We make materials-handling equipment for small factories and sell it through regional dealers. Their customers ask for an indoor delivery robot that backs under a rack, lifts it, carries it to the next station and sets it down, with a touchscreen on a mast.

1. It carries 200 kg, evenly loaded, at up to 1.5 m/s.
2. The racks exist: 650 mm long, 600 mm clear between the legs, underside 310 mm above the floor. Their feet must come at least 25 mm off the floor within 10 s.
3. It works 16 hours on a charge and recharges in the other eight from our 48 V, 15 A chargers.
4. Floors are level, smooth and mopped daily, with door sills up to 5 mm. It must cross them laden and empty.
5. It works among people. Laden, it stops from full speed within 0.8 m. It must stop before it reaches anyone or anything in its path, and when touched. It needs a hand-operated emergency stop. No gap that closes beneath the carrying surface may trap a finger (ISO 13854).
6. The middle of the touchscreen lies between 1.1 and 1.5 m above the floor. A 150 N push on the screen may neither bend anything for good nor tip the empty robot.
7. Ready to run, it is at most 1,000 mm long and 125 kg, for customers' lifts and dealers' vans.
8. A dealer changes the battery or the mast on site with hand tools, leaving the outer body in place. Nothing lifted out weighs over 35 kg. Wheels, bearings and other wearing parts come from catalogues.
9. If it stalls in a corridor, one person can push it aside.
10. We expect to sell 120 a year. Build cost is at most €8,000 each, with at most €25,000 for tooling.

## Design

**What the brief fixes**

The robot will weigh about 118 kg, so 318 kg laden, or 3,120 N on the floor. Stopping from 1.5 m/s in 0.8 m needs 1.5² / (2 × 0.8) = 1.4 m/s², or 450 N at the driven wheels. The lift raises 200 kg and about 15 kg of deck and tubes, 2.1 kN. Everything that passes under a rack must stay below 310 mm and within 600 mm.

**Decisions**

1. **Battery first, because it takes the most room.** Rolling resistance of about 2% is 62 N, or 94 W at full speed and some 135 W from the battery. Computer, lidars, screen, cameras and lights add about 41 W, wheel brakes and contactors 2 × 0.4 A × 24 V + 2 × 2 W = 23 W. I allow 250 W, so 16 hours need 4.0 kWh. Lead-acid at about 35 Wh/kg would weigh 115 kg, nearly the whole mass limit. A 48 V, 84 Ah lithium iron phosphate pack holds 4,032 Wh and weighs 30 kg. At 570 x 186 x 144 mm it lies lengthwise between two chassis webs, and everything else goes around it.

2. **Four screws around the battery, not a scissor over it.** A scissor would have to fold into the 46 mm between battery and deck. With 400 mm links folded to 40 mm, it starts at 2.1 kN / 0.1 = 21 kN of actuator force. Four Tr16 x 4 screws, 376 x 280 mm apart, stand beside the battery instead. Bronze nuts push 30 mm chromed tubes up through guides. The stroke is 60 mm.

3. **One lift motor and a belt.** Four motors would need four drives and electronic levelling, which the cost aim rules out. One HTD 5M belt under the floor turns all four screws together. At 40% screw efficiency the load takes 2,100 N × 0.004 m / (2π × 0.4) = 3.3 N m, against 8 N m from the worm gearmotor. At 150 rpm the deck rises 10 mm/s. The motor's brake backs up the threads' own friction.

4. **Rocking arms, not sprung drive wheels.** Good grip laden means about 1,450 N on the two driven wheels. Springs set to that would lift the empty robot, which weighs 1,160 N, off its casters. Each drive wheel therefore shares a rocker with a rear caster. The wheel is 110 mm ahead of the pivot and the caster 190 mm behind, so the wheels take about 300/410 × 190/300 = 46% of the weight at any load, or 47% with the casters trailing. The pivot is only 49 mm high, so a braking force of 225 N shifts about 37 N between wheel and caster. Rubber stops end the swing at 3.5 degrees.

5. **Wheel drives.**
   - Braking needs 225 N × 0.08 m = 18 N m a wheel for about a second; the 400 W servo with its 15:1 reducer gives 17 N m rated and 45 N m peak.
   - At 3,000 rpm the 160 mm wheel runs at 1.68 m/s.
   - The wheel's middle lies over the outer hub bearing. It carries about 75 kg and is rated for 250 kg.
   - Each caster carries about 42 kg and is rated for 150 kg.

6. **A gap for looking out.** Lidars on the mast would look into the rack. Instead the deck stands 39 mm above the shell, and two lidars at opposite corners scan through the gap at 220 mm. Their tops end at 225 mm, which leaves a finger 25 mm with the deck on its lower stop at 250 mm.

7. **The mast stands on the chassis, in a notch in the deck.** On the deck it would rise with every load; ahead of the shell it would add length. A 25 mm aluminium riser carries it through the gap to a 12 mm steel seat across the webs. The deck passes it with 5.5 to 6 mm of air. The mast is a 160 x 40 mm channel of 1.5 mm steel. A 150 N push gives about 32 MPa at its lowest cover screws. The screen's middle is only 1,130 mm up, and 12 kg of steel bar hangs under the tray: with a mast 185 mm taller and no ballast, about 130 N from the side would tip the empty robot.

8. **Sheet steel for the base.** A cast or moulded base would use up the tooling money. The tray and webs are 3 mm plate, laser cut, folded and welded; the shell is 1.2 mm. The only large tools are a mould for the head housing and a press form for the shell corners.

**How the pieces are made**

- Chassis: laser-cut plate, tapped or fitted with clinch nuts where it carries units, MIG welded and powder coated. Spigots of bearing blocks and guides have 1 mm of play in their holes, to take up weld distortion.
- Ballast: 25 mm flat bar, sawn, tapped and zinc plated. One piece of 400 x 100 mm lies inside the belt's loop, and two of 260 x 40 mm lie beside it.
- Rockers: 10 mm S355 plates welded to a turned boss, which is reamed after welding, then zinc plated against mopped floors.
- Lift: turned screws, nuts and tubes; the tubes are ground and hard chromed. Blocks and guides are turned aluminium.
- Shell: the skirt is one strip, rolled at four corners and butt welded at the rear.
- Deck: a 12 mm aluminium frame, cut out to save mass, under a routed ABS panel and a rubber mat.
- Head: moulded ABS housing, with a bezel sintered in PA12 that needs no second mould.
- Bought: wheel drives, casters, gearmotor, belt, bearings, battery, lidars, cameras, screen, computer, safety controller and servo drives.

**Cables**

The battery's power runs along the left web; the safety controller's signals and the right drive's supply run along the right, through edged openings in the lift towers. The mast's cables have plugs behind its rear cover, at the foot. The safety controller reads the stop button, both bumpers and the lidars. It lets the drives brake, then removes their torque and opens two contactors in series.

**Assembly**

1. Weld and coat chassis, shell, rockers and mast.
2. Drop the screw units, tubes and guides through the towers; align them with a setting plate and tighten.
3. Fit gearmotor, pulleys and idlers; lay the belt and tension it by sliding the gearmotor.
4. Bolt on the front casters, then each complete rocker from below with two M8 screws; screw the ballast under the tray and close the belly.
5. Fit the electrics and harnesses, lower the shell with lights and bumpers, then add mast and head.
6. Lower and strap the battery, close the top cover, and screw the deck to the tubes.

To change the battery, lift out the hatch, roll back the mat and undo four M8 screws. Take off the deck and the top cover, pull the battery's three plugs and undo its two straps; the shell stays. The mast comes off with its rear cover, its plugs, one cable tie and four M8 screws.

**Check against the brief**

1. 200 kg at 1.5 m/s: met; the wheels reach 1.68 m/s, and the lift is rated 3.2 kN against 2.1 kN.
2. Racks: met. The deck top is at 280 mm, 30 mm under the rack. The width is 532 mm, 34 mm clear a side. The feet rise 30 mm in 6 s. A centred rack clears the screws of the mast's rear cover by 16 mm.
3. 16 hours: to be tested; 250 W would use the whole battery, and I expect about 200 W. Recharging: met, 84 Ah / 15 A = 5.6 h.
4. Sills: to be tested. The 75 mm casters are the limit, at an estimated 6 mm. Mopped floors: not shown; splash protection for the drives has yet to be specified.
5. Stopping in 0.8 m: to be tested. It needs friction of at least 0.3, and more as braking unloads the driven wheels and the response time uses up part of the 0.8 m. Both have to be worked out, and the test run on a wet floor.
   - Stopping before contact: missed for things lower than 220 mm. The bumpers find those that reach about 55 mm up, but yield only about 5 mm. Things that overhang above the lidars' plane are left to the cameras, which are not part of the safety circuit. Nor is a safety rating specified for the lidars. Safety-rated scanners, set lower, must take their place, and safety-rated 3D cameras must watch what those miss; room and cost have to be worked out.
   - Stopping when touched: missed. The bumpers sense a touch, but their 5 mm of yield stops the robot only from √(2 × 1.4 × 0.005) = 0.12 m/s. The head stands 13 mm ahead of them, so a wall can touch it first, and a carried rack's legs stand outside them. The bumpers must reach past the head and yield 60 mm at each end, within the 1,000 - 871 = 129 mm of length left; as that stops the robot from √(2 × 1.4 × 0.06) = 0.4 m/s at best, scanners and cameras must slow it to that before it can touch anything. With a rack, the scanners' fields must leave out its legs but reach past them.
   - Emergency stop: missed for someone standing, as its one button sits only about 0.2 m above the floor. A second must go on the mast, at hand height; the way for its four wires through the mast's foot, and a plug for them, have to be worked out. Finger gap: met, 25 mm.
6. Screen height: met, 1,130 mm. Tipping: 150 N from the front doesn't topple it, but makes it lean. Above about 1,160 N × 110 / 1,081 = 118 N the front casters lift and the robot leans back 3.5 degrees onto its rocker stops. It then goes over at about 255 N. Question to the buyer: may it lean like that? Sideways it isn't shown: the shorter mast and the ballast raise the 130 N to about 130 N × 1,315 / 1,130 × 118 / 107 = 167 N; at the screen's top edge, 88 mm higher, that is only 155 N, too close for an estimate. It has to be worked out with the casters swung inward, and a tip test must confirm it. Bending: the mast holds, with 32 MPa against 140 MPa for DC01, and so do its four M8 screws, with 150 N × 0.92 m / 12.5 mm / 4 = 2.8 kN each against 21 kN in class 8.8; the webs under the seat and the plastic head are to be tested. The riser's single row of screws is the price of a shallow notch.
7. Length: met, 871 mm, or 871 + 2 × 60 = 991 mm with the longer bumpers. Mass: not shown; an estimated 118 kg with the ballast leaves only 7 kg for the changes still to come, so their mass has to be worked out and the changed robot weighed.
8. Service: met for battery and mast; the battery is the heaviest item, at 30 kg. Catalogue parts: met for wheels, bearings, bushes and belt; missed for the lift's screws, nuts and tubes and the rockers' pins, which are made to drawing. Question to the buyer: will these do as spares held in stock?
9. Pushing aside: to be tested; laden it takes 62 N plus the drag of the wheel drives. The brake release button needs the battery's reserve, so this is missed if the battery is wholly flat. The release must get a small battery of its own, whose size, place and charging have to be worked out.
10. Cost: not costed, neither the build against €8,000 nor the tooling against €25,000. One lift motor, folded sheet and the printed bezel serve it.

**To be done next**

The model that follows has the shorter mast and the ballast, but none of the changes still to come.

1. Hold the release for sensing, bumpers and second stop button: people can be hurt.
2. Hold it too for the brake release's battery and the drives' splash protection, then cost the robot.
3. Run the tests left open above on a robot with all these changes, the laden stop from full speed first, and release it only when it has passed.
4. Ask the buyer about the spares and the lean now: a no means redrawing parts of lift and rockers before any robot is sold.

design.py (build123d, millimetres) builds the pieces and their assembly, and ends with product, the parts list, where each made piece names the folder of its shop programs. Its other words: bodies: what moves as one, the first standing still; joins: how the copies of a body hold; joints: a tree, each at 0 in the pose drawn; stops: copies that meet at the end of a range; couples: gears, screws, belts and cables; rolls: how it runs on the floor; order: each copy with the way it comes from, and how far; show: about six seconds of the product at work; along: threaded on before the wire is fixed; carries: the load of its use; yearly: how many are made in a year; spec: the ratings, loads, sizes and flows of such a product; drives: what moves each axis; tools: tool points with their payload; harnesses: wires and cables with their ends, holds and runs, cut to length. Part 1 of 4:

FILE: design.py
"""Autonomous mobile robot for 200 kg, with a lifting deck and a touchscreen mast. x forward, y left, z up."""

import math
from functools import cache

from build123d import *


# Shell and bumper
SHELL_L, SHELL_W, SHELL_R, SHELL_T = 830, 504, 70, 1.2
SKIRT_Z, SHOULDER_Z, SHELL_TOP, SHOULDER_IN = 36, 183, 213, 25
CORNER_X, CORNER_Y = SHELL_L / 2 - SHELL_R, SHELL_W / 2 - SHELL_R
SHOULDER_ANGLE = math.atan2(SHELL_TOP - SHOULDER_Z, SHOULDER_IN)
SHOULDER_BEND = SHELL_R - SHOULDER_IN - 2 * SHELL_T * math.tan(SHOULDER_ANGLE / 2)  # where the flat top ends
SKIRT_TOP = SHOULDER_Z - SHELL_T * math.cos(SHOULDER_ANGLE)
SKIRT_R = SHELL_R - SHELL_T
LIGHT_H, SIDE_LIGHT_L, SIDE_LIGHT_Z, CORNER_LIGHT_Z, CORNER_LIGHT_REACH = 10, 232, 103, 154, 16
DIFFUSER_H, DIFFUSER_T, LED_T = 18, 2, 2.5
BUMPER_Z, BUMPER_H, BUMPER_D, BUMPER_BACK, BUMPER_WALL, BUMPER_GAP = 55, 42, 14, 2.5, 2.5, 1.5
RAIL_H, RAIL_T, RAIL_SCREW_Z, EDGE_Z = 22, 4, -5, 4
RAIL_SIDE_X, RAIL_END_Y, EDGE_LEAD_Y = (50, 290), 125, -80
STOP_Y, PANEL_HOLE = -122, 16.2
SHELL_SCREW_X, SHELL_SCREW_Y = (-351, 250), 121
SHELL_SCREWS = [(x, s * SHELL_SCREW_Y) for x in SHELL_SCREW_X for s in (1, -1)]
# One cover closes the openings over battery and power board, over the servo drivers, and over the rear plugs
BAYS = [((-382, 312), (-99, 99)), ((-130, 130), (-143, 143)), ((-330, -238), (0, 200)), ((-296, -238), (-143, 0))]
COVER_T, COVER_LAP, COVER_END = 1.5, 14, -388
COVER_NUTS = [(x, s * 106) for x in (-372, -188, 188) for s in (1, -1)] + [(0, 150), (0, -150), (-284, 207), (-267, -150)]
COVER_TAPS = [(318, 106), (318, -106)]
LID_AT, LID_L, LID_W, LID_LAP = (-280, 105), 80, 110, 7  # the opening under the hatch
LID_SCREWS = [(LID_AT[0], LID_AT[1] + s * (LID_W / 2 + LID_LAP)) for s in (1, -1)]
REAR_PANEL_Y, ISOLATOR_Z, CHARGE_Z, ISOLATOR_EAR, ROCKER_L, ROCKER_W = 130, 133, 100, 21, 32, 19
CLINCH_HOLE = 5.4  # M4 clinch nut

# Deck
DECK_L, DECK_W, DECK_R, DECK_Z = 784, 458, 50, 252
FRAME_T, BOARD_T, BOARD_EDGE, MAT_T, MAT_IN = 12, 12, 4, 4, 6
MAT_BED, SCREW_WELL = 1, 20  # the mat lies in a recess, and rolls back from the four frame screws
BOARD_Z = DECK_Z + FRAME_T
MAT_Z = BOARD_Z + BOARD_T
NOTCH_X, NOTCH_W, NOTCH_R = 338, 172, 6
HATCH_AT, HATCH_L, HATCH_W, HATCH_R, HATCH_GAP = (-248, 37), 160, 286, 14, 1.5
PULL_AT, PULL_L, PULL_W, PULL_LIP, PULL_DEPTH = (6, 0), 30, 78, 2, 21
DECK_SCREWS = [(x, s * 221) for x in (-105, 155) for s in (1, -1)] + [(x, y) for x in (-360, 360) for y in (110, -110)]
DECK_INSERT_HOLE = (6, 8.5)

# Mast and head
MAST_X, MAST_D, MAST_W, MAST_R, MAST_T, MAST_LIP = 365, 40, 160, 6, 1.5, 28
RISER, FOOT_T, PLINTH_T, MAST_TOP = 25, 10, 15, 1044
FOOT_Z = SHELL_TOP - SHELL_T + RISER
MAST_Z = FOOT_Z + FOOT_T + PLINTH_T
MAST_H, MAST_FRONT, MAST_BACK = MAST_TOP - MAST_Z, MAST_X + MAST_D / 2, MAST_X - MAST_D / 2
MAST_CAMERA_Z, BUZZER_Z, BUZZER_HOLE = 1015, 705, 8
MAST_BOLTS = [(x, y) for x in (-9, 9) for y in (-62, 62)]
MAST_SCREW_Y, COVER_SCREW_Z = 62, (360, 570, 775, 985)
MAST_TIE_Z, MAST_PLUGS_Z = (305, 520, 565, 610, 655, 785, 915), 412
RISER_X, RISER_L, MAST_WAY = MAST_BACK + RISER / 2, 150, (16, 56)  # it stands within the deck's notch
RISER_HOLES = [(0, y) for y in (-64, -42, 42, 64)]
FOOT_SCREWS = [(RISER_X - MAST_X, y) for _, y in RISER_HOLES]
SEAT_X, SEAT_W, SEAT_T, SEAT_BAR, SEAT_ARM = (236, 372), 256, 12, 54, 34
CAMERA_PROUD = 2
AERIAL_D, AERIAL_PITCH, AERIAL_HOLE, AERIAL_STEM = 6.35, 25.4 / 36, 6.5, 11  # SMA bulkhead jack, IEC 61169-15, 1/4-36 UNS
HEAD_W, HEAD_H, HEAD_D, HEAD_R, HEAD_WALL, HEAD_TILT, HEAD_AT = 286, 198, 42, 14, 3, 17, (49, 0, 86)
WEDGE_W, WEDGE_BACK, WEDGE_TOP, HEAD_DRAFT = 246, -21, 85, 1
HEAD_PLATE_T, SCREEN_PAD = 4, (3, 2)  # foam free and squeezed
BEZEL_T, BEZEL_PLAY, GLASS_W, GLASS_H, GLASS_T = 6, 0.5, 272, 184, 2
SCREEN_W, SCREEN_H, SCREEN_D = 231, 149, 16
BEZEL_SCREWS = [(u, v) for u in (-129, 129) for v in (-85, 85)]
CLAMP_U, CLAMP_V = 108, 50
RESET_AT, USB_AT, USB_PITCH, TAB_SCREW_AT, AERIAL_AT = (104, -24), (0, -22), 28, (-113, -27), (-116, -22)
CAMERA_H, CAMERA_D, CAMERA_SEAT, CAMERA_PITCH, MAST_CAMERA_L, BASE_CAMERA_L = 24, 25, 21.5, 45, 100, 82

# Chassis
PLATE_T, FLOOR_Z, TRAY_L, TRAY_W, WEB_Y = 3, 55, 820, 484, 98
FLOOR_TOP, WEB_OUT, FLANGE_TOP = FLOOR_Z + PLATE_T, WEB_Y + PLATE_T, SHELL_TOP - SHELL_T
WEB_TOP, FLANGE_Y = FLANGE_TOP - SEAT_T, SHELL_SCREW_Y + 9
CASTER_X, CASTER_Y, CASTER_H, CASTER_D, CASTER_TRAIL, CASTER_WELL, SHELF_T = 300, 167, 100, 75, 25, 126, 10
CASTER_TOP, CASTER_PLATE, CASTER_BOLTS = (77, 67), 4, [(x, y) for x in (-30.75, 30.75) for y in (-25.75, 25.75)]
SHELF_Z, REAR_SHELF_Z = CASTER_H + SHELF_T, 135
TOWER_W, TOWER_TOP, TOWER_OUT = 88, 193, 66
BULKHEAD_X, REAR_X = 196, -387
BATTERY_X, BATTERY_L, BATTERY_W, BATTERY_H, PAD_T, BUFFER_T = -94, 570, 186, 144, 4, 5
BATTERY_TOP = FLOOR_TOP + PAD_T + BATTERY_H
STRAP_X, PLUG_NOTCH_X, PLUG_NOTCH_Z = (-118, 118), (-332, -244), 173
TIE_BRIDGES = [(188, 152), (70, 180), (-10, 183), (-88, 180), (-188, 152)]
WINDOW_X, WINDOW_Z, WAY_D, WAY_Z = (242, 316), (116, 192), 26, (139, 180)  # cable ways in webs and towers
BUFFER_Z, SKIRT_BUFFER_T, SKIRT_BUFFER_X = 75, 8, 170
BELLY_Z, BELLY_T = 25, 1.5
BALLAST_T, SIDE_BALLAST_Y = 25, 82  # 12 kg of flat bar under the tray, inside the belt's loop and beside it
CENTRE_BALLAST_TAPS = [(x, y) for x in (-150, 150) for y in (-35, 35)]
SIDE_BALLAST_TAPS = [(-90, 6), (90, 6)]  # their screws' heads lie beside the battery's pads
BALLAST_SCREWS = CENTRE_BALLAST_TAPS + [(x, s * (SIDE_BALLAST_Y + y)) for x, y in SIDE_BALLAST_TAPS for s in (1, -1)]

# Drive wheels. Each shares a rocking swing arm with a rear caster, so that the two carry 47% of the weight, laden or empty
WHEEL_D, WHEEL_W, TRACK, WHEEL_RATIO = 160, 45, 400, 15
AXLE_Z, ARM_Y, ARM_T, TAB_T = WHEEL_D / 2, 174, 10, 6
PIVOT_X, PIVOT_Y, PIVOT_Z = -110, 182, 49  # low, so that traction hardly shifts the wheel's load
BOSS_D, BOSS_L, EYE_D, BUSH_D, BUSH_FLANGE, WASHER_T = 32, 46, 48, 23, 1.5, 2
PIN_D, PIN_L, PIN_ROUND, PIN_SCREW = 20, 104, 60, 41
PIN_FLATS, PIVOT_WAY, RIB_X = 2 * (FLOOR_Z - PIVOT_Z), PIN_ROUND + 1, PIVOT_X + 20
BEAM_Y, BEAM_X, BEAM_WAY, BEAM_WAY_Z = 195, (-256, -190), 30, 121
ARM_MID, NOSE_X, NOSE_Z = ARM_Y - ARM_T / 2, 138, 79
STOP_PAD, STOP_PAD_T, STOP_BAR = 20, 6, (30, 88)
SWING = 3.5  # 13 mm up or down at the drive wheel, against the casters
MOTOR_D, DRIVE_PCD, WHEEL_PCD, HUB_END = 76, 92, 50, 41

# Lift
LIFT_X, LIFT_Y, STROKE, OVERRUN, LEAD = 188, 140, 60, 2, 4
TOWER_IN, TOWER_END = LIFT_X - TOWER_W / 2, LIFT_X + TOWER_W / 2
BLOCK_D, BLOCK_PCD, GUIDE_PCD, TUBE_D, DOWEL_R, DOWEL_DEPTH = 54, 44, 65, 30, 10, 7
BLOCK_SPIGOT, GUIDE_SPIGOT, SPIGOT_PLAY = 31.4, 54, 1  # the play takes up what welding leaves
BLOCK_HOLE, GUIDE_HOLE = BLOCK_SPIGOT + SPIGOT_PLAY, GUIDE_SPIGOT + SPIGOT_PLAY
BEARING_Z, NUT_Z, NUT_FLANGE, GUIDE_Z, GUIDE_FLANGE = 63, 90, 8, 160, 7
TUBE_Z = NUT_Z + NUT_FLANGE
TUBE_L = DECK_Z - TUBE_Z
LIMIT_Z = (NUT_Z + 6, TUBE_Z + STROKE - 6)  # they switch 6 mm before each end, and check the encoder
LIMIT_FACE, LIMIT_L = 23, 40  # from the screw's axis: 1 mm off the nut's flange
PULLEY_Z, PULLEY_TEETH, BELT_PITCH, BELT_W, BELT_LAND, BELT_BACK, IDLER_D = 29, 30, 5, 15, 0.57, 1.17, 28  # HTD 5M
PITCH_R = PULLEY_TEETH * BELT_PITCH / (2 * math.pi)
IDLER_R = IDLER_D / 2 + BELT_BACK
KEY_W, KEY_L, KEY_Z, KEY_SEAT = 3, 22, 43, 3.2  # DIN 6885 on a 10 mm shaft
GEAR_X, GEAR_Y, IDLER_STEP, IDLER_Y = 293, -50, 39, 72
GEAR_SCREWS = [(x, y) for x in (-24, 24) for y in (-35, 35)]  # beside the belt, where a key reaches them with the belt taut
QUARTERS = [(1, 1), (-1, 1), (-1, -1), (1, -1)]  # front left, rear left, rear right, front right
LIFTS = [(a * LIFT_X, b * LIFT_Y) for a, b in QUARTERS]
CASTERS = [(a * CASTER_X, b * CASTER_Y) for a, b in QUARTERS]
IDLERS = [(a * (LIFT_X - IDLER_STEP), b * IDLER_Y) for a, b in QUARTERS] + [(LIFT_X + IDLER_STEP, GEAR_Y + s * IDLER_STEP) for s in (-1, 1)]

# Electrics
LIDAR_X, LIDAR_Y, LIDAR_D, LIDAR_H = 340, 177, 64, 60
FINGER_GAP = 25  # ISO 13854: nothing under the deck comes nearer to it, even at its lower stop
LIDAR_Z = DECK_Z - OVERRUN - FINGER_GAP - LIDAR_H
PILLAR_H = (LIDAR_Z - SHELF_Z, LIDAR_Z - REAR_SHELF_Z)
LIDAR_SCREWS = [(28 * a, 28 * b) for a, b in QUARTERS]
SERVO_AT, LIFT_SERVO_AT, SERVO_EAR = (-25, 160), (288, 184), 47
COMPUTER_AT, COMPUTER_SCREWS = (284, -184), [(26 * a, 48 * b) for a, b in QUARTERS]
SAFETY_AT, DIN_PITCH = (-267, -186), 42
CONTACTORS, CONTACTOR_EAR = [(378, 52), (378, -18)], 27
FUSE_AT, FUSE_EAR, CHARGE_FUSE_AT, CHARGE_FUSE_EAR = (-298, 150), 36, (-304, 124), 17
IMU_AT, IMU_EAR = (112, 118), 19
RESISTOR_EAR = 31
CONTACTOR_STUD, FUSE_STUD, ISOLATOR_STUD, RING_T = (11, 44), (15, 14), (13, 41), 1  # from the middle, height of the face
SHELF_TIE, TOWER_TIE = (362, 114), (TOWER_IN, 188, 168)
WEB_TIE, SEAT_TIE, REAR_WEB_TIE = (329, 160), (330, -76, WEB_TOP), (-345, 176)
SIDE_TIE, REAR_TIES, LIGHT_TIE = (210, 130), [(110, 172), (10, 165), (-90, 158)], (-246, 152, REAR_SHELF_Z)
EDGE_TIES = [(45, 130), (-60, 130)]
MOTOR_TIE, GEAR_TIE = (GEAR_X + 15, 6, FLOOR_TOP + 62), (GEAR_X + 38, GEAR_Y, FLOOR_TOP + 60)
PCB_T, STANDOFF_H = 1.6, 8
POWER_L, POWER_W, POWER_Z = 180, 128, 134
POWER_HOLES = [(x, y) for x in (-85, 0, 85) for y in (-59, 59)] + [(-85, 0), (85, 0)]
LIGHT_AT, LIGHT_L, LIGHT_W = (-283, 209), 74, 50
LIGHT_HOLES = [(32 * a, 20 * b) for a, b in QUARTERS]

# Half sections of the turned pieces, (radius, z): outside from the bottom up, bores likewise
STUD_L = FLOOR_TOP - BELLY_Z - BELLY_T
IDLER_STUD = [(4.5, 0), (4.99, 0.5), (4.99, 20.6), (8, 20.6), (8, STUD_L - PLATE_T), (4.8, STUD_L - PLATE_T), (4.8, STUD_L - 0.5), (4.3, STUD_L)]
STUD_GROOVE = (9.6, 2.4, 3.5)  # diameter, from, to: DIN 471
PIVOT_BOSS = [(BOSS_D / 2 - 0.5, 0), (BOSS_D / 2, 0.5), (BOSS_D / 2, BOSS_L - 0.5), (BOSS_D / 2 - 0.5, BOSS_L)]
PIVOT_BOSS_BORE = [(BUSH_D / 2 + 0.5, 0), (BUSH_D / 2, 0.5), (BUSH_D / 2, BOSS_L - 0.5), (BUSH_D / 2 + 0.5, BOSS_L)]
PIN_R, CLIP_AT = PIN_D / 2 - 0.02, BOSS_L / 2 + BUSH_FLANGE + WASHER_T + 0.2
PIVOT_PIN = [(PIN_R - 1, -PIN_L / 2), (PIN_R, 1 - PIN_L / 2), (PIN_R, PIN_L / 2 - 1), (PIN_R - 1, PIN_L / 2)]
PIN_GROOVES = [(19, CLIP_AT, CLIP_AT + 1.3), (19, -CLIP_AT - 1.3, -CLIP_AT)]  # DIN 471
SCREW_TOP, COLLAR_Z = 186, (BEARING_Z + 20, NUT_Z - OVERRUN)
LIFT_SCREW = [(4.5, PULLEY_Z), (5, PULLEY_Z + 0.5), (5, 56), (5.5, 56), (6, 56.5), (6, COLLAR_Z[0]), (10, COLLAR_Z[0]), (10, COLLAR_Z[1]),
              (8, COLLAR_Z[1]), (8, SCREW_TOP - 2.5), (5.5, SCREW_TOP)]
SCREW_GROOVES = [(10.4, BEARING_Z, BEARING_Z + 2), (11.2, COLLAR_Z[1], COLLAR_Z[1] + 8)]
NUT_H, NUT_THREAD = 32, 24
LIFT_NUT = [(21.5, 0), (22, 0.5), (22, NUT_FLANGE - 0.5), (21.5, NUT_FLANGE), (12, NUT_FLANGE), (12, NUT_H - 1), (11, NUT_H)]
NUT_GROOVE = (21.8, NUT_FLANGE, NUT_FLANGE + 3)
TUBE_R, TUBE_BORE, TUBE_DEPTH, TUBE_THREAD = TUBE_D / 2 - 0.03, 22.5, 128, 27
LIFT_TUBE = [(TUBE_R - 0.5, 0), (TUBE_R, 0.5), (TUBE_R, TUBE_L - 1), (TUBE_R - 0.6, TUBE_L)]
BLOCK_H, BLOCK_SEAT = 29, BEARING_Z - FLOOR_TOP
BEARING_BLOCK = [(BLOCK_SPIGOT / 2 - 0.5, -2.5), (BLOCK_SPIGOT / 2, -2), (BLOCK_SPIGOT / 2, 0), (BLOCK_D / 2 - 0.5, 0), (BLOCK_D / 2, 0.5),
                 (BLOCK_D / 2, BLOCK_H - 0.5), (BLOCK_D / 2 - 0.5, BLOCK_H)]
BEARING_BLOCK_BORE = [(13.5, -2.5), (13.5, BLOCK_SEAT), (16, BLOCK_SEAT), (16, BLOCK_H - 0.5), (16.5, BLOCK_H)]  # 7201 seat, 32 H7
BLOCK_GROOVE = (33.7, BLOCK_SEAT + 20, BLOCK_SEAT + 21.3)  # DIN 472
GUIDE_SEAT, GUIDE_H, WIPER_H, GUIDE_BUSH_L = TOWER_TOP - GUIDE_Z, 50, 5, 15
LIFT_GUIDE = [(21.5, 0), (22, 0.5), (22, GUIDE_SEAT - 2.5), (GUIDE_SPIGOT / 2 - 0.5, GUIDE_SEAT - 2.5), (GUIDE_SPIGOT / 2, GUIDE_SEAT - 2),
              (GUIDE_SPIGOT / 2, GUIDE_SEAT), (38, GUIDE_SEAT), (38, GUIDE_SEAT + GUIDE_FLANGE), (23, GUIDE_SEAT + GUIDE_FLANGE), (23, GUIDE_H - 0.5), (22.5, GUIDE_H)]
LIFT_GUIDE_BORE = [(17.5, 0), (17, 0.5), (17, GUIDE_H - WIPER_H - 0.5), (17.5, GUIDE_H - WIPER_H), (19, GUIDE_H - WIPER_H), (19, GUIDE_H - 0.5), (19.5, GUIDE_H)]

# Plugs: width, height and depth in the socket
PLUGS = {"XT90": (21, 10, 10), "Mega-Fit 2x2": (12.7, 13, 11), "Mini-Fit 2x4": (18, 9.6, 9), "Mini-Fit 2x6": (26.4, 9.6, 9), "Micro-Fit 2x2": (6.9, 6.9, 6),
         "Micro-Fit 2x3": (9.9, 6.9, 6), "Micro-Fit 2x12": (36.9, 6.9, 6), "JST PH 4": (9.8, 4.5, 4.5), "JST XH 6": (17.3, 5.7, 5),
         "USB-A": (16, 8, 12), "USB-C": (12, 6.5, 6.5), "RJ45": (13.5, 13, 13), "SMA": (8, 8, 4)}
X, Y, Z, NX, NY, NZ = (1, 0, 0), (0, 1, 0), (0, 0, 1), (-1, 0, 0), (0, -1, 0), (0, 0, -1)
# Sockets of the bought units, in each unit's own frame: plug, mouth, way out, way along the pins
SERVO_SOCKETS = {"supply": ("Mini-Fit 2x6", (42, 0, 14), X, Y), "encoder": ("Micro-Fit 2x3", (42, 0, 32), X, Y),
                 "motor": ("Mini-Fit 2x4", (42, 0, 50), X, Y), "limits": ("JST XH 6", (-25, 0, 62), Z, X)}
COMPUTER_SOCKETS = {"rear lidar": ("RJ45", (44, -30, 38), X, Y), "front lidar": ("RJ45", (44, -6, 38), X, Y), "base camera": ("USB-A", (44, 24, 38), X, Y),
                    "screen": ("USB-C", (44, -26, 14), X, Y), "mast camera": ("USB-A", (44, 0, 14), X, Y), "aerial": ("SMA", (44, 26, 14), X, Y),
                    "supply": ("Micro-Fit 2x2", (20, 42, 36), Y, X)}
SAFETY_SOCKETS = {"trunk": ("Micro-Fit 2x12", (0, 42, 22), Y, X), "rear": ("Micro-Fit 2x3", (-12, 42, 48), Y, X), "lidar": ("Micro-Fit 2x2", (-22.5, 9, 12), NX, Y)}
BATTERY_SOCKETS = {name: (plug, (x, BATTERY_W / 2, 123), Y, X)
                   for name, plug, x in (("signal", "Micro-Fit 2x2", -164), ("load", "XT90", -188), ("charge", "Mega-Fit 2x2", -220))}
IMU_SOCKETS = {"bus": ("JST PH 4", (0, 14, 8), Y, X)}
CAMERA_SOCKETS = {"back": ("USB-C", (0, 0, 0), NZ, X), "under": ("USB-C", (0, -CAMERA_H / 2, 8), NY, X)}
SCREEN_SOCKETS = {"host": ("USB-C", (0, -28, -26), NZ, X), "service": ("JST PH 4", (-40, -40, -21), NY, X)}

CUT = Mode.SUBTRACT
STANDING = (Align.CENTER, Align.CENTER, Align.MIN)
SIDE = Plane.XZ  # sketches in x and z; its normal is -y


def block(x, y, z, r=0, plane=Plane.XY, mode=Mode.ADD):
    """A box between three pairs of limits in a plane's frame, its upright edges rounded by r."""
    with BuildSketch(plane.offset(min(z))) as outline:
        with Locations((sum(x) / 2, sum(y) / 2)):
            if r:
                RectangleRounded(abs(x[1] - x[0]), abs(y[1] - y[0]), r)
            else:
                Rectangle(abs(x[1] - x[0]), abs(y[1] - y[0]))
    extrude(outline.sketch, abs(z[1] - z[0]), dir=plane.z_dir, mode=mode)


def rounds(d, z, points=((0, 0),), plane=Plane.XY, mode=Mode.ADD):
    """Cylinders between two heights over a plane."""
    with BuildSketch(plane.offset(min(z))) as circles:
        with Locations(*points):
            Circle(d / 2)
    extrude(circles.sketch, abs(z[1] - z[0]), dir=plane.z_dir, mode=mode)


def holes(d, z, points=((0, 0),), plane=Plane.XY):
    rounds(d, z, points, plane, CUT)


def blind_taps(d, pitch, depth, points, plane):
    """Tapped holes that go into a face, with their tap drill three pitches deeper."""
    holes(d, (0, -depth), points, plane)
    holes(math.ceil(round(10 * (d - pitch), 3)) / 10, (0, -depth - 3 * pitch), points, plane)


def blind_holes(d, depth, points, plane):
    """Holes that go into a face and end in the drill's point."""
    holes(d, (0, -depth), points, plane)
    with Locations(plane.offset(-depth - 0.3 * d)), Locations(*points):
        Cone(0, d / 2, 0.3 * d, align=STANDING, mode=CUT)


def countersinks(d, clear, depth, points, plane):
    """Through holes for ISO 10642 screws."""
    with Locations(plane), Locations(*points):
        CounterSinkHole(clear / 2, 1.12 * d, depth, 90)


def slots(length, width, z, points=((0, 0),), plane=Plane.XY, mode=CUT):
    with BuildSketch(plane.offset(min(z))) as outline:
        with Locations(*points):
            SlotOverall(length, width)
    extrude(outline.sketch, abs(z[1] - z[0]), dir=plane.z_dir, mode=mode)


def prism(points, z, plane=Plane.XY, mode=Mode.ADD):
    with BuildSketch(plane.offset(min(z))) as outline:
        Polygon(*points, align=None)
    extrude(outline.sketch, abs(z[1] - z[0]), dir=plane.z_dir, mode=mode)


def hexagon(flats, z, mode=Mode.ADD):
    prism(circle(flats / math.cos(math.pi / 6), 6), z, mode=mode)


def about(middle, size):
    return middle - size / 2, middle + size / 2


def span(size):
    return about(0, size)


def circle(d, count, start=0):
    """Points on a pitch circle."""
    turns = [math.radians(start + 360 * k / count) for k in range(count)]
    return [(d / 2 * math.cos(a), d / 2 * math.sin(a)) for a in turns]


def shifted(points, by):
    return [(x + by[0], y + by[1]) for x, y in points]


def pair(at, dx=0, dy=0):
    return shifted([(-dx, -dy), (dx, dy)], at)


def sheet_section(points, t, r, plane):
    """Section of folded sheet: one face runs through the points, the metal lies to its left, r is the inside radius."""
    line = [Vector(*p) for p in points]
    ways = [(b - a).normalized() for a, b in zip(line, line[1:])]
    lefts = [Vector(-w.Y, w.X) for w in ways]
    mitres = [lefts[0], *((a + b) / (1 + a.dot(b)) for a, b in zip(lefts, lefts[1:])), lefts[-1]]
    other = [p + m * t for p, m in zip(line, mitres)]
    with BuildSketch(plane) as section:
        Polygon(*line, *other[::-1], align=None)
        for k in range(1, len(line) - 1):
            radii = (r + t, r) if ways[k - 1].cross(ways[k]).Z > 0 else (r, r + t)
            for corner, radius in zip((line[k], other[k]), radii):
                fillet(section.vertices().sort_by_distance(corner)[0], radius)
    return section.sketch


def fold(points, t, r, z, plane):
    extrude(sheet_section(points, t, r, plane.offset(min(z))), abs(z[1] - z[0]), dir=plane.z_dir)


def turn(outside, bore=None, grooves=()):
    """A body of revolution about z, with grooves in its outside."""
    bore = bore or [(0, outside[0][1]), (0, outside[-1][1])]
    with BuildSketch(SIDE) as half:
        Polygon(*outside, *bore[::-1], align=None)
    revolve(half.sketch, Axis.Z)
    for d, z0, z1 in grooves:
        with BuildSketch(Plane.XY.offset(z0)) as groove:
            Circle(d)
            Circle(d / 2, mode=CUT)
        extrude(groove.sketch, z1 - z0, mode=CUT)


def cut_sockets(sockets):
    for plug, mouth, out, row in sockets.values():
        w, h, depth = PLUGS[plug]
        block(span(w + 0.6), span(h + 0.6), (0, -depth - 0.3), plane=Plane(mouth, row, out), mode=CUT)
        block(span(0.6 * w), span(1.2), (-0.8, -depth - 0.3), plane=Plane(mouth, row, out))  # contacts


def place(point, z=Z, x=None):
    """A place whose z axis points the given way."""
    return Plane(point, x_dir=x, z_dir=z).location


# ---------------------------------------------------------------- chassis


def make_tray():
    side = TRAY_W / 2
    with BuildPart() as tray:
        fold([(-side, CASTER_H), (-side, FLOOR_Z), (side, FLOOR_Z), (side, CASTER_H)], PLATE_T, 2 * PLATE_T, span(2 * CORNER_X), Plane.YZ)
        floor = (FLOOR_Z, FLOOR_TOP)
        block(span(TRAY_L), span(TRAY_W - 20), floor, 50)
        holes(CASTER_WELL, floor, CASTERS)
        holes(CASTER_WELL + 4, floor, CASTERS[1:3])  # the rear ones rise into their wells
        for s in (1, -1):  # a swing arm comes out downward with its drive, wheel and caster
            block(span(168), (s * 160, s * (side + 10)), (FLOOR_Z, CASTER_H), 5, mode=CUT)  # wheel
            block(span(120), (s * 104, s * 185), floor, 5, mode=CUT)  # motor
            block((0, NOSE_X + 3), about(s * ARM_MID, ARM_T + 8), floor, 3, mode=CUT)
            block((PIVOT_X - 28, 0), about(s * PIVOT_Y, PIVOT_WAY), floor, 5, mode=CUT)
            block((-CASTER_X, PIVOT_X), about(s * BEAM_Y, BEAM_WAY), floor, mode=CUT)
            holes(9, floor, pair((PIVOT_X, s * PIVOT_Y), dy=PIN_SCREW))
            block((-CORNER_X, -TOWER_END), (s * side, s * (side - PLATE_T)), (CASTER_H, REAR_SHELF_Z - TAB_T))
            block((s * (TRAY_L / 2 - 22), s * (TRAY_L / 2 + 10)), about(s * EDGE_LEAD_Y, 24), floor, 6, mode=CUT)  # the bumpers' leads
        holes(BLOCK_HOLE, floor, LIFTS)
        holes(6, floor, [p for at in LIFTS for p in shifted(circle(BLOCK_PCD, 4, 45), at)])
        holes(10, floor, IDLERS)
        holes(5, floor, BALLAST_SCREWS)
        holes(CLINCH_HOLE, floor, [p for at in CONTACTORS for p in pair(at, dy=CONTACTOR_EAR)])
        slots(38, 30, floor, [(GEAR_X, GEAR_Y)])
        slots(14.6, 6.6, floor, shifted(GEAR_SCREWS, (GEAR_X, GEAR_Y)))  # the gearmotor slides to tension the belt
    return tray.part


def make_web(side):
    """Wall of the battery bay; its flanges carry the shell and the battery's straps, and its front leans out under the mast. side: 1 left, -1 right."""
    wall = (-WEB_Y, -WEB_OUT)
    with BuildPart() as web:
        prism([(REAR_X, FLOOR_TOP), (385, FLOOR_TOP), (385, SHELF_Z + 4), (NOTCH_X, SHELF_Z + 4), (MAST_BACK + RISER, WEB_TOP), (REAR_X, WEB_TOP)], wall, SIDE)
        for x, top, width in [(SHELL_SCREW_X[0], FLANGE_TOP, 22), *((x, BATTERY_TOP, 58) for x in STRAP_X)]:
            fold([(FLANGE_Y, top), (WEB_Y, top), (WEB_Y, WEB_TOP)], PLATE_T, PLATE_T, about(x, width), Plane.YZ)
            holes(CLINCH_HOLE, (top - PLATE_T, top), [(x, SHELL_SCREW_Y)])
        block(WINDOW_X, WINDOW_Z, wall, 10, SIDE, CUT)
        slots(8, 3.5, wall, [p for at in TIE_BRIDGES for p in pair(at, dy=6)], SIDE)
        holes(CLINCH_HOLE, wall, pair(SERVO_AT, SERVO_EAR), SIDE)
        if side > 0:
            block(PLUG_NOTCH_X, (PLUG_NOTCH_Z, SHELL_TOP), wall, 8, SIDE, CUT)
        else:
            holes(CLINCH_HOLE, wall, pair(IMU_AT, IMU_EAR), SIDE)
            mirror(about=Plane.XZ, mode=Mode.REPLACE)
    return web.part


def make_bulkhead():
    with BuildPart() as bulkhead:
        block(span(2 * WEB_Y), (FLOOR_TOP - POWER_Z, POWER_W / 2 + 6), (0, PLATE_T))
        for x in (-43, 43):
            block(about(x, 58), span(92), (0, PLATE_T), 10, mode=CUT)
        holes(3, (0, PLATE_T), POWER_HOLES)
    return bulkhead.part


def make_rear_member():
    with BuildPart() as member:
        block(span(2 * WEB_Y), (0, WEB_TOP - FLOOR_TOP), (0, PLATE_T))
        block(span(130), (35, WEB_TOP - FLOOR_TOP - 25), (0, PLATE_T), 20, mode=CUT)
    return member.part


def tower_leg(x):
    """A leg from the web out to the tray's side, with ways for the cables and for a swing arm's beam."""
    inner, outer, top = WEB_OUT - LIFT_Y, TRAY_W / 2 - PLATE_T - LIFT_Y, TOWER_TOP - 2 * PLATE_T
    prism([(inner, FLOOR_TOP), (outer - 7, FLOOR_TOP), (outer, FLOOR_TOP + 7), (outer, REAR_SHELF_Z + 4), (TOWER_OUT, REAR_SHELF_Z + 24), (TOWER_OUT, top),
           (inner, top)], x, Plane.YZ)
    block((inner - 10, inner + WAY_D), WAY_Z, x, 6, Plane.YZ, CUT)
    block(about(BEAM_Y - LIFT_Y, BEAM_WAY), (0, BEAM_WAY_Z), x, 4, Plane.YZ, CUT)


def make_tower_cheek():
    x = (TOWER_W / 2 - PLATE_T, TOWER_W / 2)
    with BuildPart() as cheek:
        tower_leg(x)
        block(x, (WEB_OUT - LIFT_Y, TOWER_OUT), (TOWER_TOP - 2 * PLATE_T, TOWER_TOP - PLATE_T))
    return cheek.part


def make_tower():
    """With its cheek, a cross member over a lift screw; it carries the tube's guide."""
    half, top = TOWER_W / 2, (TOWER_TOP - PLATE_T, TOWER_TOP)
    with BuildPart() as tower:
        fold([(half, TOWER_TOP), (-half, TOWER_TOP), (-half, WAY_Z[1])], PLATE_T, PLATE_T, (LIFT_Y - WEB_OUT, -TOWER_OUT), SIDE)
        tower_leg((-half, PLATE_T - half))
        holes(8.4, span(TOWER_W), [(0, z) for z in LIMIT_Z], Plane.YZ)
        holes(GUIDE_HOLE, top)
        holes(6, top, circle(GUIDE_PCD, 4, 45))
    return tower.part


def make_shelf(quarter):
    """Carries the electrics; the front ones have a caster below, the rear ones a swing arm's stop."""
    a, b = QUARTERS[quarter]
    lidar, through = shifted(LIDAR_SCREWS, (a * LIDAR_X, b * LIDAR_Y)), (0, SHELF_T if a > 0 else TAB_T)
    tapped = [lidar + pair(LIFT_SERVO_AT, dy=SERVO_EAR), pair(FUSE_AT, FUSE_EAR) + pair(CHARGE_FUSE_AT, CHARGE_FUSE_EAR),
              lidar + pair(SAFETY_AT, DIN_PITCH / 2), shifted(COMPUTER_SCREWS, COMPUTER_AT)][quarter]
    end, corner = (CORNER_X, 5) if quarter == 1 else (385, 35)  # short where the isolator comes down with the shell
    x0, x1, y0, y1 = a * TOWER_END, a * end, b * WEB_OUT, b * (TRAY_W - PLATE_T) / 2
    with BuildPart() as plate:
        block((x0, x1), (y0, y1), through)
        fillet(plate.edges().filter_by(Axis.Z).sort_by_distance((x1, y1, 0))[0], corner)
        holes(4, through, tapped)
        if a > 0:
            holes(8, through, shifted(CASTER_BOLTS, CASTERS[quarter]))
        if quarter == 1:
            holes(3, through, shifted(LIGHT_HOLES, LIGHT_AT))
    return plate.part


def make_mast_seat():
    """A bar from web to web under the mast, with an arm back along each."""
    through, (way_x, way_y) = (0, SEAT_T), MAST_WAY
    with BuildPart() as seat:
        block(SEAT_X, span(SEAT_W), through, 6)
        block((0, SEAT_X[1] - SEAT_BAR), span(SEAT_W - 2 * SEAT_ARM), through, 12, mode=CUT)
        block((RISER_X - way_x, RISER_X + way_x / 2 - 2), span(way_y), through, 7, mode=CUT)
        holes(8, through, shifted(RISER_HOLES, (RISER_X, 0)))
        holes(4, through, SHELL_SCREWS[2:] + COVER_TAPS)
    return seat.part


def make_guide_ring():
    """Gives the guide's screws their thread under the tower."""
    with BuildPart() as ring:
        block(span(70), span(70), (0, TAB_T), 8)
        holes(GUIDE_HOLE, (0, TAB_T))
        holes(5, (0, TAB_T), circle(GUIDE_PCD, 4, 45))
    return ring.part


def make_pivot_seat():
    """On the tray, from the tower's leg to the rib, over one end of a pivot pin."""
    with BuildPart() as seat:
        block((-TOWER_IN - PIVOT_X, RIB_X - PIVOT_X), span(20), (0, ARM_T))
        holes(8, (0, ARM_T))
    return seat.part


def make_pivot_rib():
    """Arches over the swing arm, from the web to the tray's side."""
    outer = TRAY_W / 2 - PLATE_T
    with BuildPart() as rib:
        prism([(WEB_OUT, 0), (outer - 7, 0), (outer, 7), (outer, 62), (WEB_OUT, 62)], span(PLATE_T), Plane.YZ)
        block(about(PIVOT_Y, PIVOT_WAY), span(80), span(PLATE_T), 8, Plane.YZ, CUT)
    return rib.part


def make_stop_bar():
    """Ends the rise of a swing arm's nose, and cools a braking resistor."""
    with BuildPart() as bar:
        block(span(STOP_BAR[1]), span(STOP_BAR[0]), (0, TAB_T))
        holes(4, (0, TAB_T), pair((0, 0), RESISTOR_EAR))
    return bar.part


def edge_trim(u, v, r):
    """A U section round an opening in the chassis plate."""
    t = PLATE_T
    block((u[0] - 3, u[1] + 3), (v[0] - 3, v[1] + 3), (-0.8, t + 0.8), r + 3)
    with BuildSketch() as plate:
        with Locations((sum(u) / 2, sum(v) / 2)):
            Rectangle(u[1] - u[0] + 8, v[1] - v[0] + 8)
            RectangleRounded(u[1] - u[0], v[1] - v[0], r, mode=CUT)
    extrude(plate.sketch, t, mode=CUT)
    block((u[0] + 0.8, u[1] - 0.8), (v[0] + 0.8, v[1] - 0.8), (-1, t + 1), r - 0.8, mode=CUT)


def make_window_trim():
    with BuildPart() as trim:
        edge_trim(WINDOW_X, WINDOW_Z, 10)
    return trim.part


def make_way_trim():
    with BuildPart() as trim:
        edge_trim((-10, WAY_D), span(WAY_Z[1] - WAY_Z[0]), 6)
        split(bisect_by=Plane.YZ.offset(1))
    return trim.part


def make_buffer(t):
    with BuildPart() as buffer:
        block(span(60), span(22), (0, t), 4)
    return buffer.part


def make_idler_stud():
    with BuildPart() as stud:
        turn(IDLER_STUD, grooves=[STUD_GROOVE])
        blind_taps(4, 0.7, 9, [(0, 0)], Plane((0, 0, 0), z_dir=NZ))
    return stud.part


def make_belly_plate():
    """Guards the lift's belt."""
    with BuildPart() as plate:
        block((-225, 330), span(190), (0, BELLY_T), 15)
        for s in (1, -1):
            block(about(s * 184, 82), span(2 * LIFT_Y + 70), (0, BELLY_T), 20)
        block(span(250), span(70), (0, BELLY_T), 15, mode=CUT)
        holes(4.5, (0, BELLY_T), IDLERS)
    return plate.part


def make_ballast(length, width, taps):
    """Keeps the empty robot upright when someone pushes the screen; z = 0 is the tray's underside."""
    with BuildPart() as bar:
        block(span(length), span(width), (-BALLAST_T, 0))
        blind_taps(4, 0.7, 9, taps, Plane.XY)
    return bar.part


def make_battery_strap():
    """Holds the battery down, and ties the webs together beside the towers."""
    with BuildPart() as strap:
        block(span(20), span(2 * FLANGE_Y), (0, PLATE_T), 4)
        holes(5, (0, PLATE_T), pair((0, 0), dy=SHELL_SCREW_Y))
    return strap.part


def make_battery_pad():
    with BuildPart() as pad:
        block(span(BATTERY_L - 20), span(20), (0, PAD_T), 4)
    return pad.part


# ---------------------------------------------------------------- running gear


def pivot_eye():
    rounds(EYE_D, span(ARM_T), [(PIVOT_X, PIVOT_Z)], SIDE)
    holes(BOSS_D + 0.4, span(ARM_T), [(PIVOT_X, PIVOT_Z)], SIDE)


def make_swing_arm():
    """Carries the drive; its nose meets the front stop. The origin lies under the axle, in the middle of the plate."""
    plate = span(ARM_T)
    with BuildPart() as arm:
        rounds(110, plate, [(0, AXLE_Z)], SIDE)
        prism([(PIVOT_X, PIVOT_Z - 20), (0, PIVOT_Z - 20), (-30, AXLE_Z + 44), (PIVOT_X - 11, PIVOT_Z + 17)], plate, SIDE)
        prism([(0, NOSE_Z - 36), (NOSE_X, NOSE_Z - 12), (NOSE_X, NOSE_Z), (0, NOSE_Z)], plate, SIDE)
        pivot_eye()
        holes(MOTOR_D + 0.6, plate, [(0, AXLE_Z)], SIDE)
        holes(6.6, plate, shifted(circle(DRIVE_PCD, 6, 30), (0, AXLE_Z)), SIDE)
    return arm.part


def make_caster_beam():
    """The swing arm's tail, from the boss back to the caster; it stays clear of the swivelling wheel."""
    with BuildPart() as beam:
        prism([(PIVOT_X - 8, PIVOT_Z - 19), (PIVOT_X + 8, PIVOT_Z + 19), (BEAM_X[1], CASTER_H), (BEAM_X[0], CASTER_H), (BEAM_X[0], CASTER_H - 14)],
              span(ARM_T), SIDE)
        pivot_eye()
    return beam.part


def make_caster_pad():
    """Its tongue is welded along the beam's top; the origin lies on the caster's axis."""
    x, y, beam, tip = CASTER_TOP[0] / 2 + 1, CASTER_TOP[1] / 2 + 1, BEAM_Y - CASTER_Y, BEAM_X[1] + CASTER_X
    with BuildPart() as pad:
        prism([(-x, -y), (x, -y), (x + 18, beam - 10), (tip, beam - 10), (tip, beam + 10), (-x, beam + 10)], span(SHELF_T))
        fillet(pad.edges().filter_by(Axis.Z), 5)
        holes(8, span(SHELF_T), CASTER_BOLTS)
    return pad.part


def make_pivot_boss():
    with BuildPart() as boss:
        turn(PIVOT_BOSS, PIVOT_BOSS_BORE)
    return boss.part


def make_pivot_pin():
    """Its flats bear up against the tray; the two screws only keep it there."""
    with BuildPart() as pin:
        turn(PIVOT_PIN, grooves=PIN_GROOVES)
        for a, b in QUARTERS:
            block(span(PIN_D), (a * PIN_FLATS / 2, a * PIN_D), (b * PIN_ROUND / 2, b * PIN_L / 2), mode=CUT)
        holes(8.5, span(PIN_D), pair((0, 0), dy=PIN_SCREW), SIDE)
    return pin.part


@cache
def make_ring(bore, outside, height):
    with BuildPart() as ring:
        rounds(outside, (0, height))
        holes(bore, (0, height))
    return ring.part


def make_stop_pad():
    with BuildPart() as pad:
        block(span(STOP_PAD), span(30), (0, STOP_PAD_T), 3)
    return pad.part


def make_pivot_bush():
    with BuildPart() as bush:
        rounds(BUSH_D + 0.06, (-10, 0))
        rounds(30, (0, BUSH_FLANGE))
        holes(PIN_D + 0.04, (-10, BUSH_FLANGE))
    return bush.part


def make_drive_motor():
    """The wheel drive's parts share one origin: the flange's seat, with z outward along the axle."""
    with BuildPart() as motor:
        rounds(MOTOR_D, (-34, 0))
        holes(45, (-31, -1))
        holes(10.1, (-34, 0))
    return motor.part


def make_drive_brake():
    with BuildPart() as brake:
        rounds(72, (-54, -34))
        holes(10.1, (-54, -34))
    return brake.part


def make_drive_encoder():
    with BuildPart() as encoder:
        rounds(56, (-67, -54))
        holes(10.1, (-65, -54))
    return encoder.part


def make_drive_rotor():
    with BuildPart() as rotor:
        rounds(10, (-64, 30))
        rounds(44, (-30.9, -1.1))
        rounds(14, (12, 30))  # sun pinion
    return rotor.part


def make_drive_reducer():
    with BuildPart() as reducer:
        rounds(104, (0, 8))
        rounds(54, (8, 11))
        rounds(50, (11, 30))
        holes(14.1, (0, 30))
        holes(6, (0, 8), circle(DRIVE_PCD, 6, 30))
    return reducer.part


def make_drive_hub():
    with BuildPart() as hub:
        rounds(80, (9, HUB_END))
        rounds(30, (HUB_END, HUB_END + 4))
        holes(54.2, (9, 31))  # lip seal's mouth
        holes(65.06, (10.95, 29.05))
        holes(6, (HUB_END - 9, HUB_END), circle(WHEEL_PCD, 6))
    return hub.part


def make_wheel_rim():
    with BuildPart() as rim:
        width = about(TRACK / 2 - ARM_Y, WHEEL_W)
        rounds(132, width)
        holes(120, width)
        rounds(120, (HUB_END, HUB_END + 5))
        holes(30.1, width)
        holes(6.6, width, circle(WHEEL_PCD, 6))
    return rim.part


def make_tyre():
    with BuildPart() as tyre:
        width = about(TRACK / 2 - ARM_Y, WHEEL_W)
        rounds(WHEEL_D, width)
        fillet(tyre.edges().filter_by(GeomType.CIRCLE), 5)
        holes(132, width)
    return tyre.part


def make_caster_mount():
    with BuildPart() as mount:
        block(span(CASTER_TOP[0]), span(CASTER_TOP[1]), (-CASTER_PLATE, 0), 7)
        rounds(50, (-13, 0))
        holes(8.6, (-CASTER_PLATE, 0), CASTER_BOLTS)
    return mount.part


def make_caster_fork():
    axle = (-CASTER_TRAIL, CASTER_D / 2 - CASTER_H)
    with BuildPart() as fork:
        rounds(54, (-17, -13))
        for s in (1, -1):
            prism([(19, -16), (-19, -16), (axle[0] - 12, axle[1]), (axle[0] - 7, axle[1] - 10), (axle[0] + 9, axle[1] - 10)], (s * 15, s * 18), SIDE)
        rounds(10, span(37), [axle], SIDE)
    return fork.part


def make_caster_wheel():
    with BuildPart() as wheel:
        rounds(CASTER_D, span(26), plane=SIDE)
        fillet(wheel.edges().filter_by(GeomType.CIRCLE), 4)
        rounds(26, span(29.6), plane=SIDE)
        holes(10.1, span(30), plane=SIDE)
    return wheel.part


# ---------------------------------------------------------------- lift

KEY_PLANE = Plane((0, 0, KEY_Z), Z, X)


def make_lift_screw():
    """Tr16 x 4 above the collar, M12 x 1 under the bearings; z as in the robot."""
    with BuildPart() as screw:
        turn(LIFT_SCREW, grooves=SCREW_GROOVES)
        slots(KEY_L, KEY_W, (KEY_SEAT, 6), plane=KEY_PLANE)
    return screw.part


def make_lift_nut():
    """Tr16 x 4 inside, M24 x 1.5 outside."""
    with BuildPart() as nut:
        turn(LIFT_NUT, grooves=[NUT_GROOVE])
        holes(16, (0, NUT_H))
        holes(4, (0, NUT_FLANGE), pair((0, 0), dy=17.5))  # pin spanner
    return nut.part


def make_lift_tube():
    """The lead screw is greased through the frame screw's hole."""
    with BuildPart() as tube:
        turn(LIFT_TUBE, [(TUBE_BORE / 2, 0), (TUBE_BORE / 2, TUBE_DEPTH), (4, TUBE_DEPTH + 2.6), (4, TUBE_L)])
        holes(NUT_THREAD, (0, TUBE_THREAD))
        holes(4, (TUBE_L - DOWEL_DEPTH, TUBE_L), [(DOWEL_R, 0)])
        blind_holes(3.8, DOWEL_DEPTH + 0.5, [(DOWEL_R, 0)], Plane.XY.offset(TUBE_L))
    return tube.part


def make_bearing_block():
    with BuildPart() as housing:
        turn(BEARING_BLOCK, BEARING_BLOCK_BORE)
        holes(BLOCK_GROOVE[0], BLOCK_GROOVE[1:])
        blind_taps(5, 0.8, 11, circle(BLOCK_PCD, 4, 45), Plane((0, 0, 0), X, NZ))
    return housing.part


def make_lift_guide():
    with BuildPart() as guide:
        turn(LIFT_GUIDE, LIFT_GUIDE_BORE)
        holes(6, (GUIDE_SEAT, GUIDE_SEAT + GUIDE_FLANGE), circle(GUIDE_PCD, 4, 45))
    return guide.part


def make_inner_ring():
    """7201, with its row of balls."""
    with BuildPart() as ring:
        turn([(9.2, 0), (9.2, 2), (12, 3), (12, 7), (9.2, 8), (9.2, 10)], [(6, 0), (6, 10)])
    return ring.part


def make_outer_ring():
    with BuildPart() as ring:
        turn([(16, 0), (16, 10)], [(11, 0), (11, 2.6), (12.03, 2.97), (12.03, 7.03), (11, 7.4), (11, 10)])
    return ring.part


def make_pulley():
    tip = PITCH_R - BELT_LAND
    with BuildPart() as pulley:
        rounds(2 * tip, (1, 18))
        holes(3.1, (1, 18), circle(2 * tip - 1.2, PULLEY_TEETH))
        rounds(52, (0, 1))
        rounds(52, (18, 19))
        rounds(24, (19, 27))
        holes(10, (0, 27))
        block((0, 6.4), span(KEY_W), (0, 27), mode=CUT)
        holes(4, (0, -12), [(0, 23)], SIDE)
    return pulley.part


def make_key():
    with BuildPart() as key:
        slots(KEY_L, KEY_W, (0, KEY_W), mode=Mode.ADD)
    return key.part


# The belt's way, anticlockwise from above: centre and pitch radius, negative where it runs on its back
BELT_WAY = [(LIFTS[0], PITCH_R), (IDLERS[0], -IDLER_R), (IDLERS[1], -IDLER_R), (LIFTS[1], PITCH_R), (LIFTS[2], PITCH_R), (IDLERS[2], -IDLER_R),
            (IDLERS[3], -IDLER_R), (LIFTS[3], PITCH_R), (IDLERS[4], -IDLER_R), ((GEAR_X, GEAR_Y), PITCH_R), (IDLERS[5], -IDLER_R)]


def belt_outline(out):
    """All that lies inside the belt's pitch line, moved outward by out."""
    wheels = [(Vector(*at), r + out) for at, r in BELT_WAY]
    runs = []
    for (a, ra), (b, rb) in zip(wheels, wheels[1:] + wheels[:1]):
        way = (b - a).normalized().rotate(Axis.Z, math.degrees(math.asin((ra - rb) / (b - a).length)))
        right = Vector(way.Y, -way.X)
        runs.append((a + right * ra, b + right * rb, way))
    with BuildSketch() as outline:
        with BuildLine():
            for (start, end, way), following in zip(runs, runs[1:] + runs[:1]):
                Line(start, end)
                TangentArc(end, following[0], tangent=way)
        make_face()
    return outline.sketch


def make_belt():
    with BuildPart() as belt:
        extrude(belt_outline(BELT_BACK), BELT_W, dir=Z)
        extrude(belt_outline(-BELT_LAND), BELT_W, dir=Z, mode=CUT)
    return belt.part


def make_gearmotor():
    with BuildPart() as unit:
        block((-35, 52), span(70), (0, 60), 8)  # worm reducer
        block(span(70), span(84), (0, 12), 8)  # flange
        rounds(56, (-35, -43), [(25, 32)], SIDE)
        block(about(25, 60), about(32, 60), (-43, -122), 8, SIDE)  # servo with its brake
        rounds(54, (-122, -140), [(25, 32)], SIDE)  # encoder
        holes(14.1, (0, 40.1))
        holes(40.2, (14.9, 30.1))
        holes(6, (0, 12), GEAR_SCREWS)
    return unit.part

def make_gearmotor_shaft():
    with BuildPart() as shaft:
        rounds(10, (PULLEY_Z, PULLEY_Z + 27))
        rounds(14, (PULLEY_Z + 27, FLOOR_TOP + 40))
        rounds(40, (FLOOR_TOP + 15, FLOOR_TOP + 30))  # worm wheel
        slots(KEY_L, KEY_W, (KEY_SEAT, 6), plane=KEY_PLANE)
    return shaft.part


def make_limit_switch():
    """An M8 x 1 barrel; z = 0 is its sensing face."""
    with BuildPart() as switch:
        rounds(8, (-LIMIT_L, 0))
    return switch.part


# ---------------------------------------------------------------- shell

SHOULDER = Plane((SHELL_L / 2 - SHOULDER_IN / 2, 0, (SHOULDER_Z + SHELL_TOP) / 2), Y, (math.sin(SHOULDER_ANGLE), 0, math.cos(SHOULDER_ANGLE)))
CORNERS = [Location((a * CORNER_X, b * CORNER_Y, 0), (0, 0, 90 * k)) for k, (a, b) in enumerate(QUARTERS)]
ENDS = [Location((0, 0, 0), (0, 0, angle)) for angle in (0, 180)]


def corner_band(inner, outer, height, reach):
    """A band round a corner's centre that runs on along both flats and ends in half circles."""
    with BuildPart() as band:
        with BuildSketch(SIDE):
            with Locations(((inner + outer) / 2, 0)):
                Rectangle(outer - inner, height)
        revolve(axis=Axis.Z, revolution_arc=90)
        for plane in (Plane.YZ, Plane((0, 0, 0), X, Y)):
            block((height / 2 - reach, 0), span(height), (inner, outer), plane=plane)
            rounds(height, (inner, outer), [(height / 2 - reach, 0)], plane)
    return band.part


def rail_holes(d):
    """The bumper's screws through the front half, below the switch strip."""
    z = RAIL_SCREW_Z
    holes(d, span(SHELL_W + 2 * (BUMPER_BACK + RAIL_T)), [(x, z) for x in RAIL_SIDE_X], SIDE)
    holes(d, (CORNER_X, SHELL_L / 2 + BUMPER_BACK + RAIL_T), pair((0, z), RAIL_END_Y), Plane.YZ)


def make_skirt():
    """One strip, rolled at the four corners and butt welded at the rear."""
    x, y = SHELL_L / 2, SHELL_W / 2
    with BuildPart() as skirt:
        fold([(-x, -0.2), (-x, -y), (x, -y), (x, y), (-x, y), (-x, 0.2)], SHELL_T, SKIRT_R, (SKIRT_Z, SKIRT_TOP), Plane.XY)
        slots(SIDE_LIGHT_L, LIGHT_H, span(SHELL_W), [(0, SIDE_LIGHT_Z)], SIDE)
        window = corner_band(SKIRT_R - 1, SHELL_R + 1, LIGHT_H, CORNER_LIGHT_REACH)
        with Locations(*(corner * Pos(0, 0, CORNER_LIGHT_Z) for corner in CORNERS)):
            add(window, mode=CUT)
        holes(5, span(SHELL_W), [(s * at, BUMPER_Z + RAIL_SCREW_Z) for at in RAIL_SIDE_X for s in (1, -1)], SIDE)
        holes(5, span(SHELL_L), pair((0, BUMPER_Z + RAIL_SCREW_Z), RAIL_END_Y), Plane.YZ)
        for s in (1, -1):
            holes(8, (s * CORNER_X, s * x), [(s * EDGE_LEAD_Y, BUMPER_Z + EDGE_Z)], Plane.YZ)
        rear = (-x, -CORNER_X)  # isolator, charge socket and brake release
        block(about(REAR_PANEL_Y, ROCKER_L + 0.6), about(ISOLATOR_Z, ROCKER_W + 0.6), rear, 1, Plane.YZ, CUT)
        holes(3.4, rear, pair((REAR_PANEL_Y, ISOLATOR_Z), ISOLATOR_EAR), Plane.YZ)
        holes(20.3, rear, [(REAR_PANEL_Y, CHARGE_Z)], Plane.YZ)
        holes(PANEL_HOLE, rear, [(-REAR_PANEL_Y, CHARGE_Z)], Plane.YZ)
    return skirt.part


def make_shell_top():
    """The flat top, with the four straight shoulders folded down."""
    top = (FLANGE_TOP, SHELL_TOP)
    with BuildPart() as cover:
        for half, length, plane in ((SHELL_W / 2, 2 * CORNER_X, Plane.YZ), (SHELL_L / 2, 2 * CORNER_Y, SIDE)):
            fold([(half, SHOULDER_Z), (half - SHOULDER_IN, SHELL_TOP), (SHOULDER_IN - half, SHELL_TOP), (-half, SHOULDER_Z)], SHELL_T, SHELL_T, span(length), plane)
        block(span(2 * (CORNER_X + SHOULDER_BEND)), span(2 * (CORNER_Y + SHOULDER_BEND)), top, SHOULDER_BEND)
        slots(BASE_CAMERA_L + 1.2, CAMERA_H + 1.2, (0, -SHELL_T), plane=SHOULDER)
        holes(PANEL_HOLE, (0, -SHELL_T), [(STOP_Y, 0)], SHOULDER)
        holes(LIDAR_D + 3, top, pair((0, 0), LIDAR_X, LIDAR_Y))
        holes(TUBE_D + 4, top, LIFTS)
        holes(5, top, SHELL_SCREWS + COVER_TAPS)
        block(about(RISER_X, RISER + 2), span(RISER_L + 2), top, 1, mode=CUT)
        for x, y in BAYS:
            block(x, y, top, 6, mode=CUT)
        holes(CLINCH_HOLE, top, COVER_NUTS)
    return cover.part


def make_top_cover():
    """With the deck and this off, the battery lifts out; shell and mast stay."""
    through = (0, COVER_T)
    with BuildPart() as cover:
        for (x0, x1), (y0, y1) in BAYS:
            block((max(x0 - COVER_LAP, COVER_END), x1 + COVER_LAP), (y0 - COVER_LAP, y1 + COVER_LAP), through, 8)
        block(about(LID_AT[0], LID_L), about(LID_AT[1], LID_W), through, 6, mode=CUT)
        holes(5, through, COVER_NUTS + COVER_TAPS)
        holes(CLINCH_HOLE, through, LID_SCREWS)
    return cover.part


def make_service_lid():
    """Under the hatch, over both fuses and the battery's plugs."""
    with BuildPart() as lid:
        block(about(LID_AT[0], LID_L + 2 * LID_LAP), about(LID_AT[1], LID_W + 4 * LID_LAP), (0, SHELL_T), 10)
        holes(5, (0, SHELL_T), LID_SCREWS)
    return lid.part


def make_shell_corner():
    """Conical quarter of the shoulder, about the corner's centre."""
    with BuildPart() as corner:
        beyond = (SHELL_R + 5, SHOULDER_Z - 5 * math.tan(SHOULDER_ANGLE))
        section = sheet_section([beyond, (SHELL_R - SHOULDER_IN, SHELL_TOP), (30, SHELL_TOP)], SHELL_T, SHELL_T, SIDE)
        revolve(section, Axis.Z, 90)
        rounds(2 * SHELL_R, (SKIRT_TOP, SHELL_TOP + 1), mode=Mode.INTERSECT)  # trimmed to sit on the skirt
        holes(2 * SHOULDER_BEND, (SHOULDER_Z, SHELL_TOP + 1))
    return corner.part


def make_corner_diffuser():
    end = -CORNER_LIGHT_REACH - 5
    with BuildPart() as diffuser:
        fold([(SKIRT_R, end), (SKIRT_R, SKIRT_R), (end, SKIRT_R)], DIFFUSER_T, SKIRT_R - DIFFUSER_T, span(DIFFUSER_H), Plane.XY)
    return diffuser.part


def make_side_diffuser():
    with BuildPart() as diffuser:
        block(span(SIDE_LIGHT_L + 6), span(DIFFUSER_H), (-DIFFUSER_T, 0), 4)
    return diffuser.part


def make_corner_led():
    r = SKIRT_R - DIFFUSER_T
    with BuildPart() as strip:
        fold([(r, -CORNER_LIGHT_REACH), (r, r), (-CORNER_LIGHT_REACH, r)], LED_T, r - LED_T, span(LIGHT_H), Plane.XY)
    return strip.part


def make_side_led():
    with BuildPart() as strip:
        block(span(SIDE_LIGHT_L), span(LIGHT_H), (-DIFFUSER_T - LED_T, -DIFFUSER_T))
    return strip.part
